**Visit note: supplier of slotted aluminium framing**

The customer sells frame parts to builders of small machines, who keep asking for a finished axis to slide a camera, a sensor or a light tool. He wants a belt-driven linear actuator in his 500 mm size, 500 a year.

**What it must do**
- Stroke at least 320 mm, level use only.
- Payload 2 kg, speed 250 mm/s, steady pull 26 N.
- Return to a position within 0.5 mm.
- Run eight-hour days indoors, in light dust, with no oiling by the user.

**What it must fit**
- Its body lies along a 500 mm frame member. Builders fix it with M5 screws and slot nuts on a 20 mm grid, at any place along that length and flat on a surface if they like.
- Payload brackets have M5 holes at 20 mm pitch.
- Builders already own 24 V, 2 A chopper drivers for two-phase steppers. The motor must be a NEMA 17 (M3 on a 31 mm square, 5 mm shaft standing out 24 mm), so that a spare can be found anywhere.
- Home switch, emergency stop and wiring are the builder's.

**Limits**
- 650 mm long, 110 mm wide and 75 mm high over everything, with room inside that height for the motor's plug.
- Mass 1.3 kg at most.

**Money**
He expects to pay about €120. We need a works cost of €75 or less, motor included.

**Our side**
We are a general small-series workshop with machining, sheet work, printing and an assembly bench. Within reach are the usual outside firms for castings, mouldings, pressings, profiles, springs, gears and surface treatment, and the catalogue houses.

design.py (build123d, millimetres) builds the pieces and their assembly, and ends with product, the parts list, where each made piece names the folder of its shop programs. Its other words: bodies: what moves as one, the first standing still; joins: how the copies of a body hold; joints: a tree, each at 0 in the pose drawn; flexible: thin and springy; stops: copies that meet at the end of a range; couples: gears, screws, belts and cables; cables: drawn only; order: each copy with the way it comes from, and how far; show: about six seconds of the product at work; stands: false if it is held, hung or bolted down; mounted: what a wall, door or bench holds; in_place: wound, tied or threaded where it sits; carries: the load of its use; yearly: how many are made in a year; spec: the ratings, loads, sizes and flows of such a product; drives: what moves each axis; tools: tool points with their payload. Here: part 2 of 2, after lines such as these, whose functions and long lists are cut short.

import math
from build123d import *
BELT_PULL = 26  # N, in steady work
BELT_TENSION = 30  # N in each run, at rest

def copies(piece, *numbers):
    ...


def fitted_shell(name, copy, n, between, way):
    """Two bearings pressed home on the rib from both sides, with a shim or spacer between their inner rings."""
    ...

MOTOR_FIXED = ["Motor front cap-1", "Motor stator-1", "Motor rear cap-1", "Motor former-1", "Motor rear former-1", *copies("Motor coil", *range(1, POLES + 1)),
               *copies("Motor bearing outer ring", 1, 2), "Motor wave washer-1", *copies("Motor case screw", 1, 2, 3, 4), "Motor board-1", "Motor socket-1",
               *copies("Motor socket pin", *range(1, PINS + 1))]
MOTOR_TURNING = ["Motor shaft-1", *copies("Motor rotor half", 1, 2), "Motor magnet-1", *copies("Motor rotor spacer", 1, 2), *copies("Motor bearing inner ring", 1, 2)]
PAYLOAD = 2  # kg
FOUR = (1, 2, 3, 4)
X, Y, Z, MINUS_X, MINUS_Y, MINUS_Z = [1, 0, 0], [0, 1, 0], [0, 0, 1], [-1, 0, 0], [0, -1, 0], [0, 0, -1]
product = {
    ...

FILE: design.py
    "order": [
        {"put": ["Rail-1"]},
        *[fitted_shell(f"wheel {n}", f"V wheel-{n}", n, f"Shim-{2 * n}", Z) for n in FOUR],
        {"group": "carriage", "steps": [
            {"put": ["Carriage plate-1"]},
            {"put": copies("Eccentric spacer", 1, 2), "from": MINUS_Z, "travel": 10},
            {"put": copies("Axle screw", *FOUR), "from": Z, "travel": 32},
            {"put": copies("Wheel spacer", 1, 2), "from": MINUS_Z, "travel": 30},
            {"put": copies("Shim", 1, 3, 5, 7), "from": MINUS_Z, "travel": 25},
            *[{"put": [f"@wheel {n}"], "from": MINUS_Z, "travel": 25} for n in FOUR],
            {"put": copies("Lock nut", *FOUR), "from": MINUS_Z, "travel": 10}]},
        # The carriage rolls on with its eccentrics open; an 8 mm spanner then closes them until the play is gone
        {"put": ["@carriage"], "from": X, "travel": 300},
        {"put": copies("Tee nut", 3, 4), "from": MINUS_X, "travel": 47},
        {"put": copies("Tee nut", 1, 2), "from": MINUS_X, "travel": 25},
        {"put": copies("Tee nut", 7, 8), "from": X, "travel": 47},
        {"put": copies("Tee nut", 5, 6), "from": X, "travel": 25},
        {"group": "motor end", "steps": [
            {"put": [*MOTOR_FIXED, *MOTOR_TURNING]},
            {"put": ["Pulley-1"], "from": Y, "travel": 25},
            {"put": ["Set screw-1"], "from": Z, "travel": 10},
            {"put": ["Set screw-2"], "from": X, "travel": 10},
            {"put": [*copies("Motor spacer", 1, 2, 3), "Relieved spacer-1"], "from": Y, "travel": 10},
            {"put": ["End plate-1"], "from": Y, "travel": 10},
            # An 8 mm spanner holds the relieved spacer by its flat, square to the motor's side, while its screw is tightened.
            {"put": copies("Motor screw", *FOUR), "from": Y, "travel": 42}]},
        {"put": ["@motor end"], "from": MINUS_X, "travel": 50},
        # Rail and end plates stand on one flat table by their lower edges, which sets the height and tilt of both axles.
        # These four stay loose until the belt is tied; a spring balance then draws the plate out with 60 N, and they are tightened
        {"put": copies("Plate screw", *FOUR), "from": Y, "travel": 12},
        fitted_shell("idler", "Idler-1", 5, "Idler spacer-2", Y),
        {"group": "idler end", "steps": [
            {"put": ["End plate-2"]},
            {"put": ["Idler screw-1"], "from": Y, "travel": 30},
            {"put": ["Idler spacer-1"], "from": MINUS_Y, "travel": 25},
            {"put": ["@idler"], "from": MINUS_Y, "travel": 25},
            {"put": ["Lock nut-5"], "from": MINUS_Y, "travel": 10}]},
        {"put": ["@idler end"], "from": X, "travel": 50},
        {"put": copies("Plate screw", 5, 6, 7, 8), "from": Y, "travel": 12},
        {"put": ["Belt-1", *copies("Belt end", 1, 2)], "in_place": "threaded"},
        {"put": copies("Cable tie", 1, 2), "in_place": "tied"},
    ],
    "show": [{"move": {"travel": -170}, "seconds": 1.2}, {"move": {"travel": 170}, "seconds": 2}, {"move": {"travel": 60}, "seconds": 0.9},
             {"move": {"travel": -60}, "seconds": 1}, {"move": {"travel": 0}, "seconds": 0.8}],
    "carries": [{"on": ["Carriage plate-1"], "newtons": round(9.81 * PAYLOAD)}],
    "stands": False,  # the motor overhangs; the rail is bolted down by its free grooves
    "mounted": ["Rail-1"],
    "spec": {"grams": 1100, "size": [585, None, None], "volts": 24, "mates": [["End plate-1", "holes 31"], ["Carriage plate-1", "M5"]],
             "loads": [{"on": wheel, "newtons": 2 * BELT_TENSION + BELT_PULL, "way": way} for wheel, way in (("Pulley-1", X), ("Idler-1", MINUS_X))]},
}
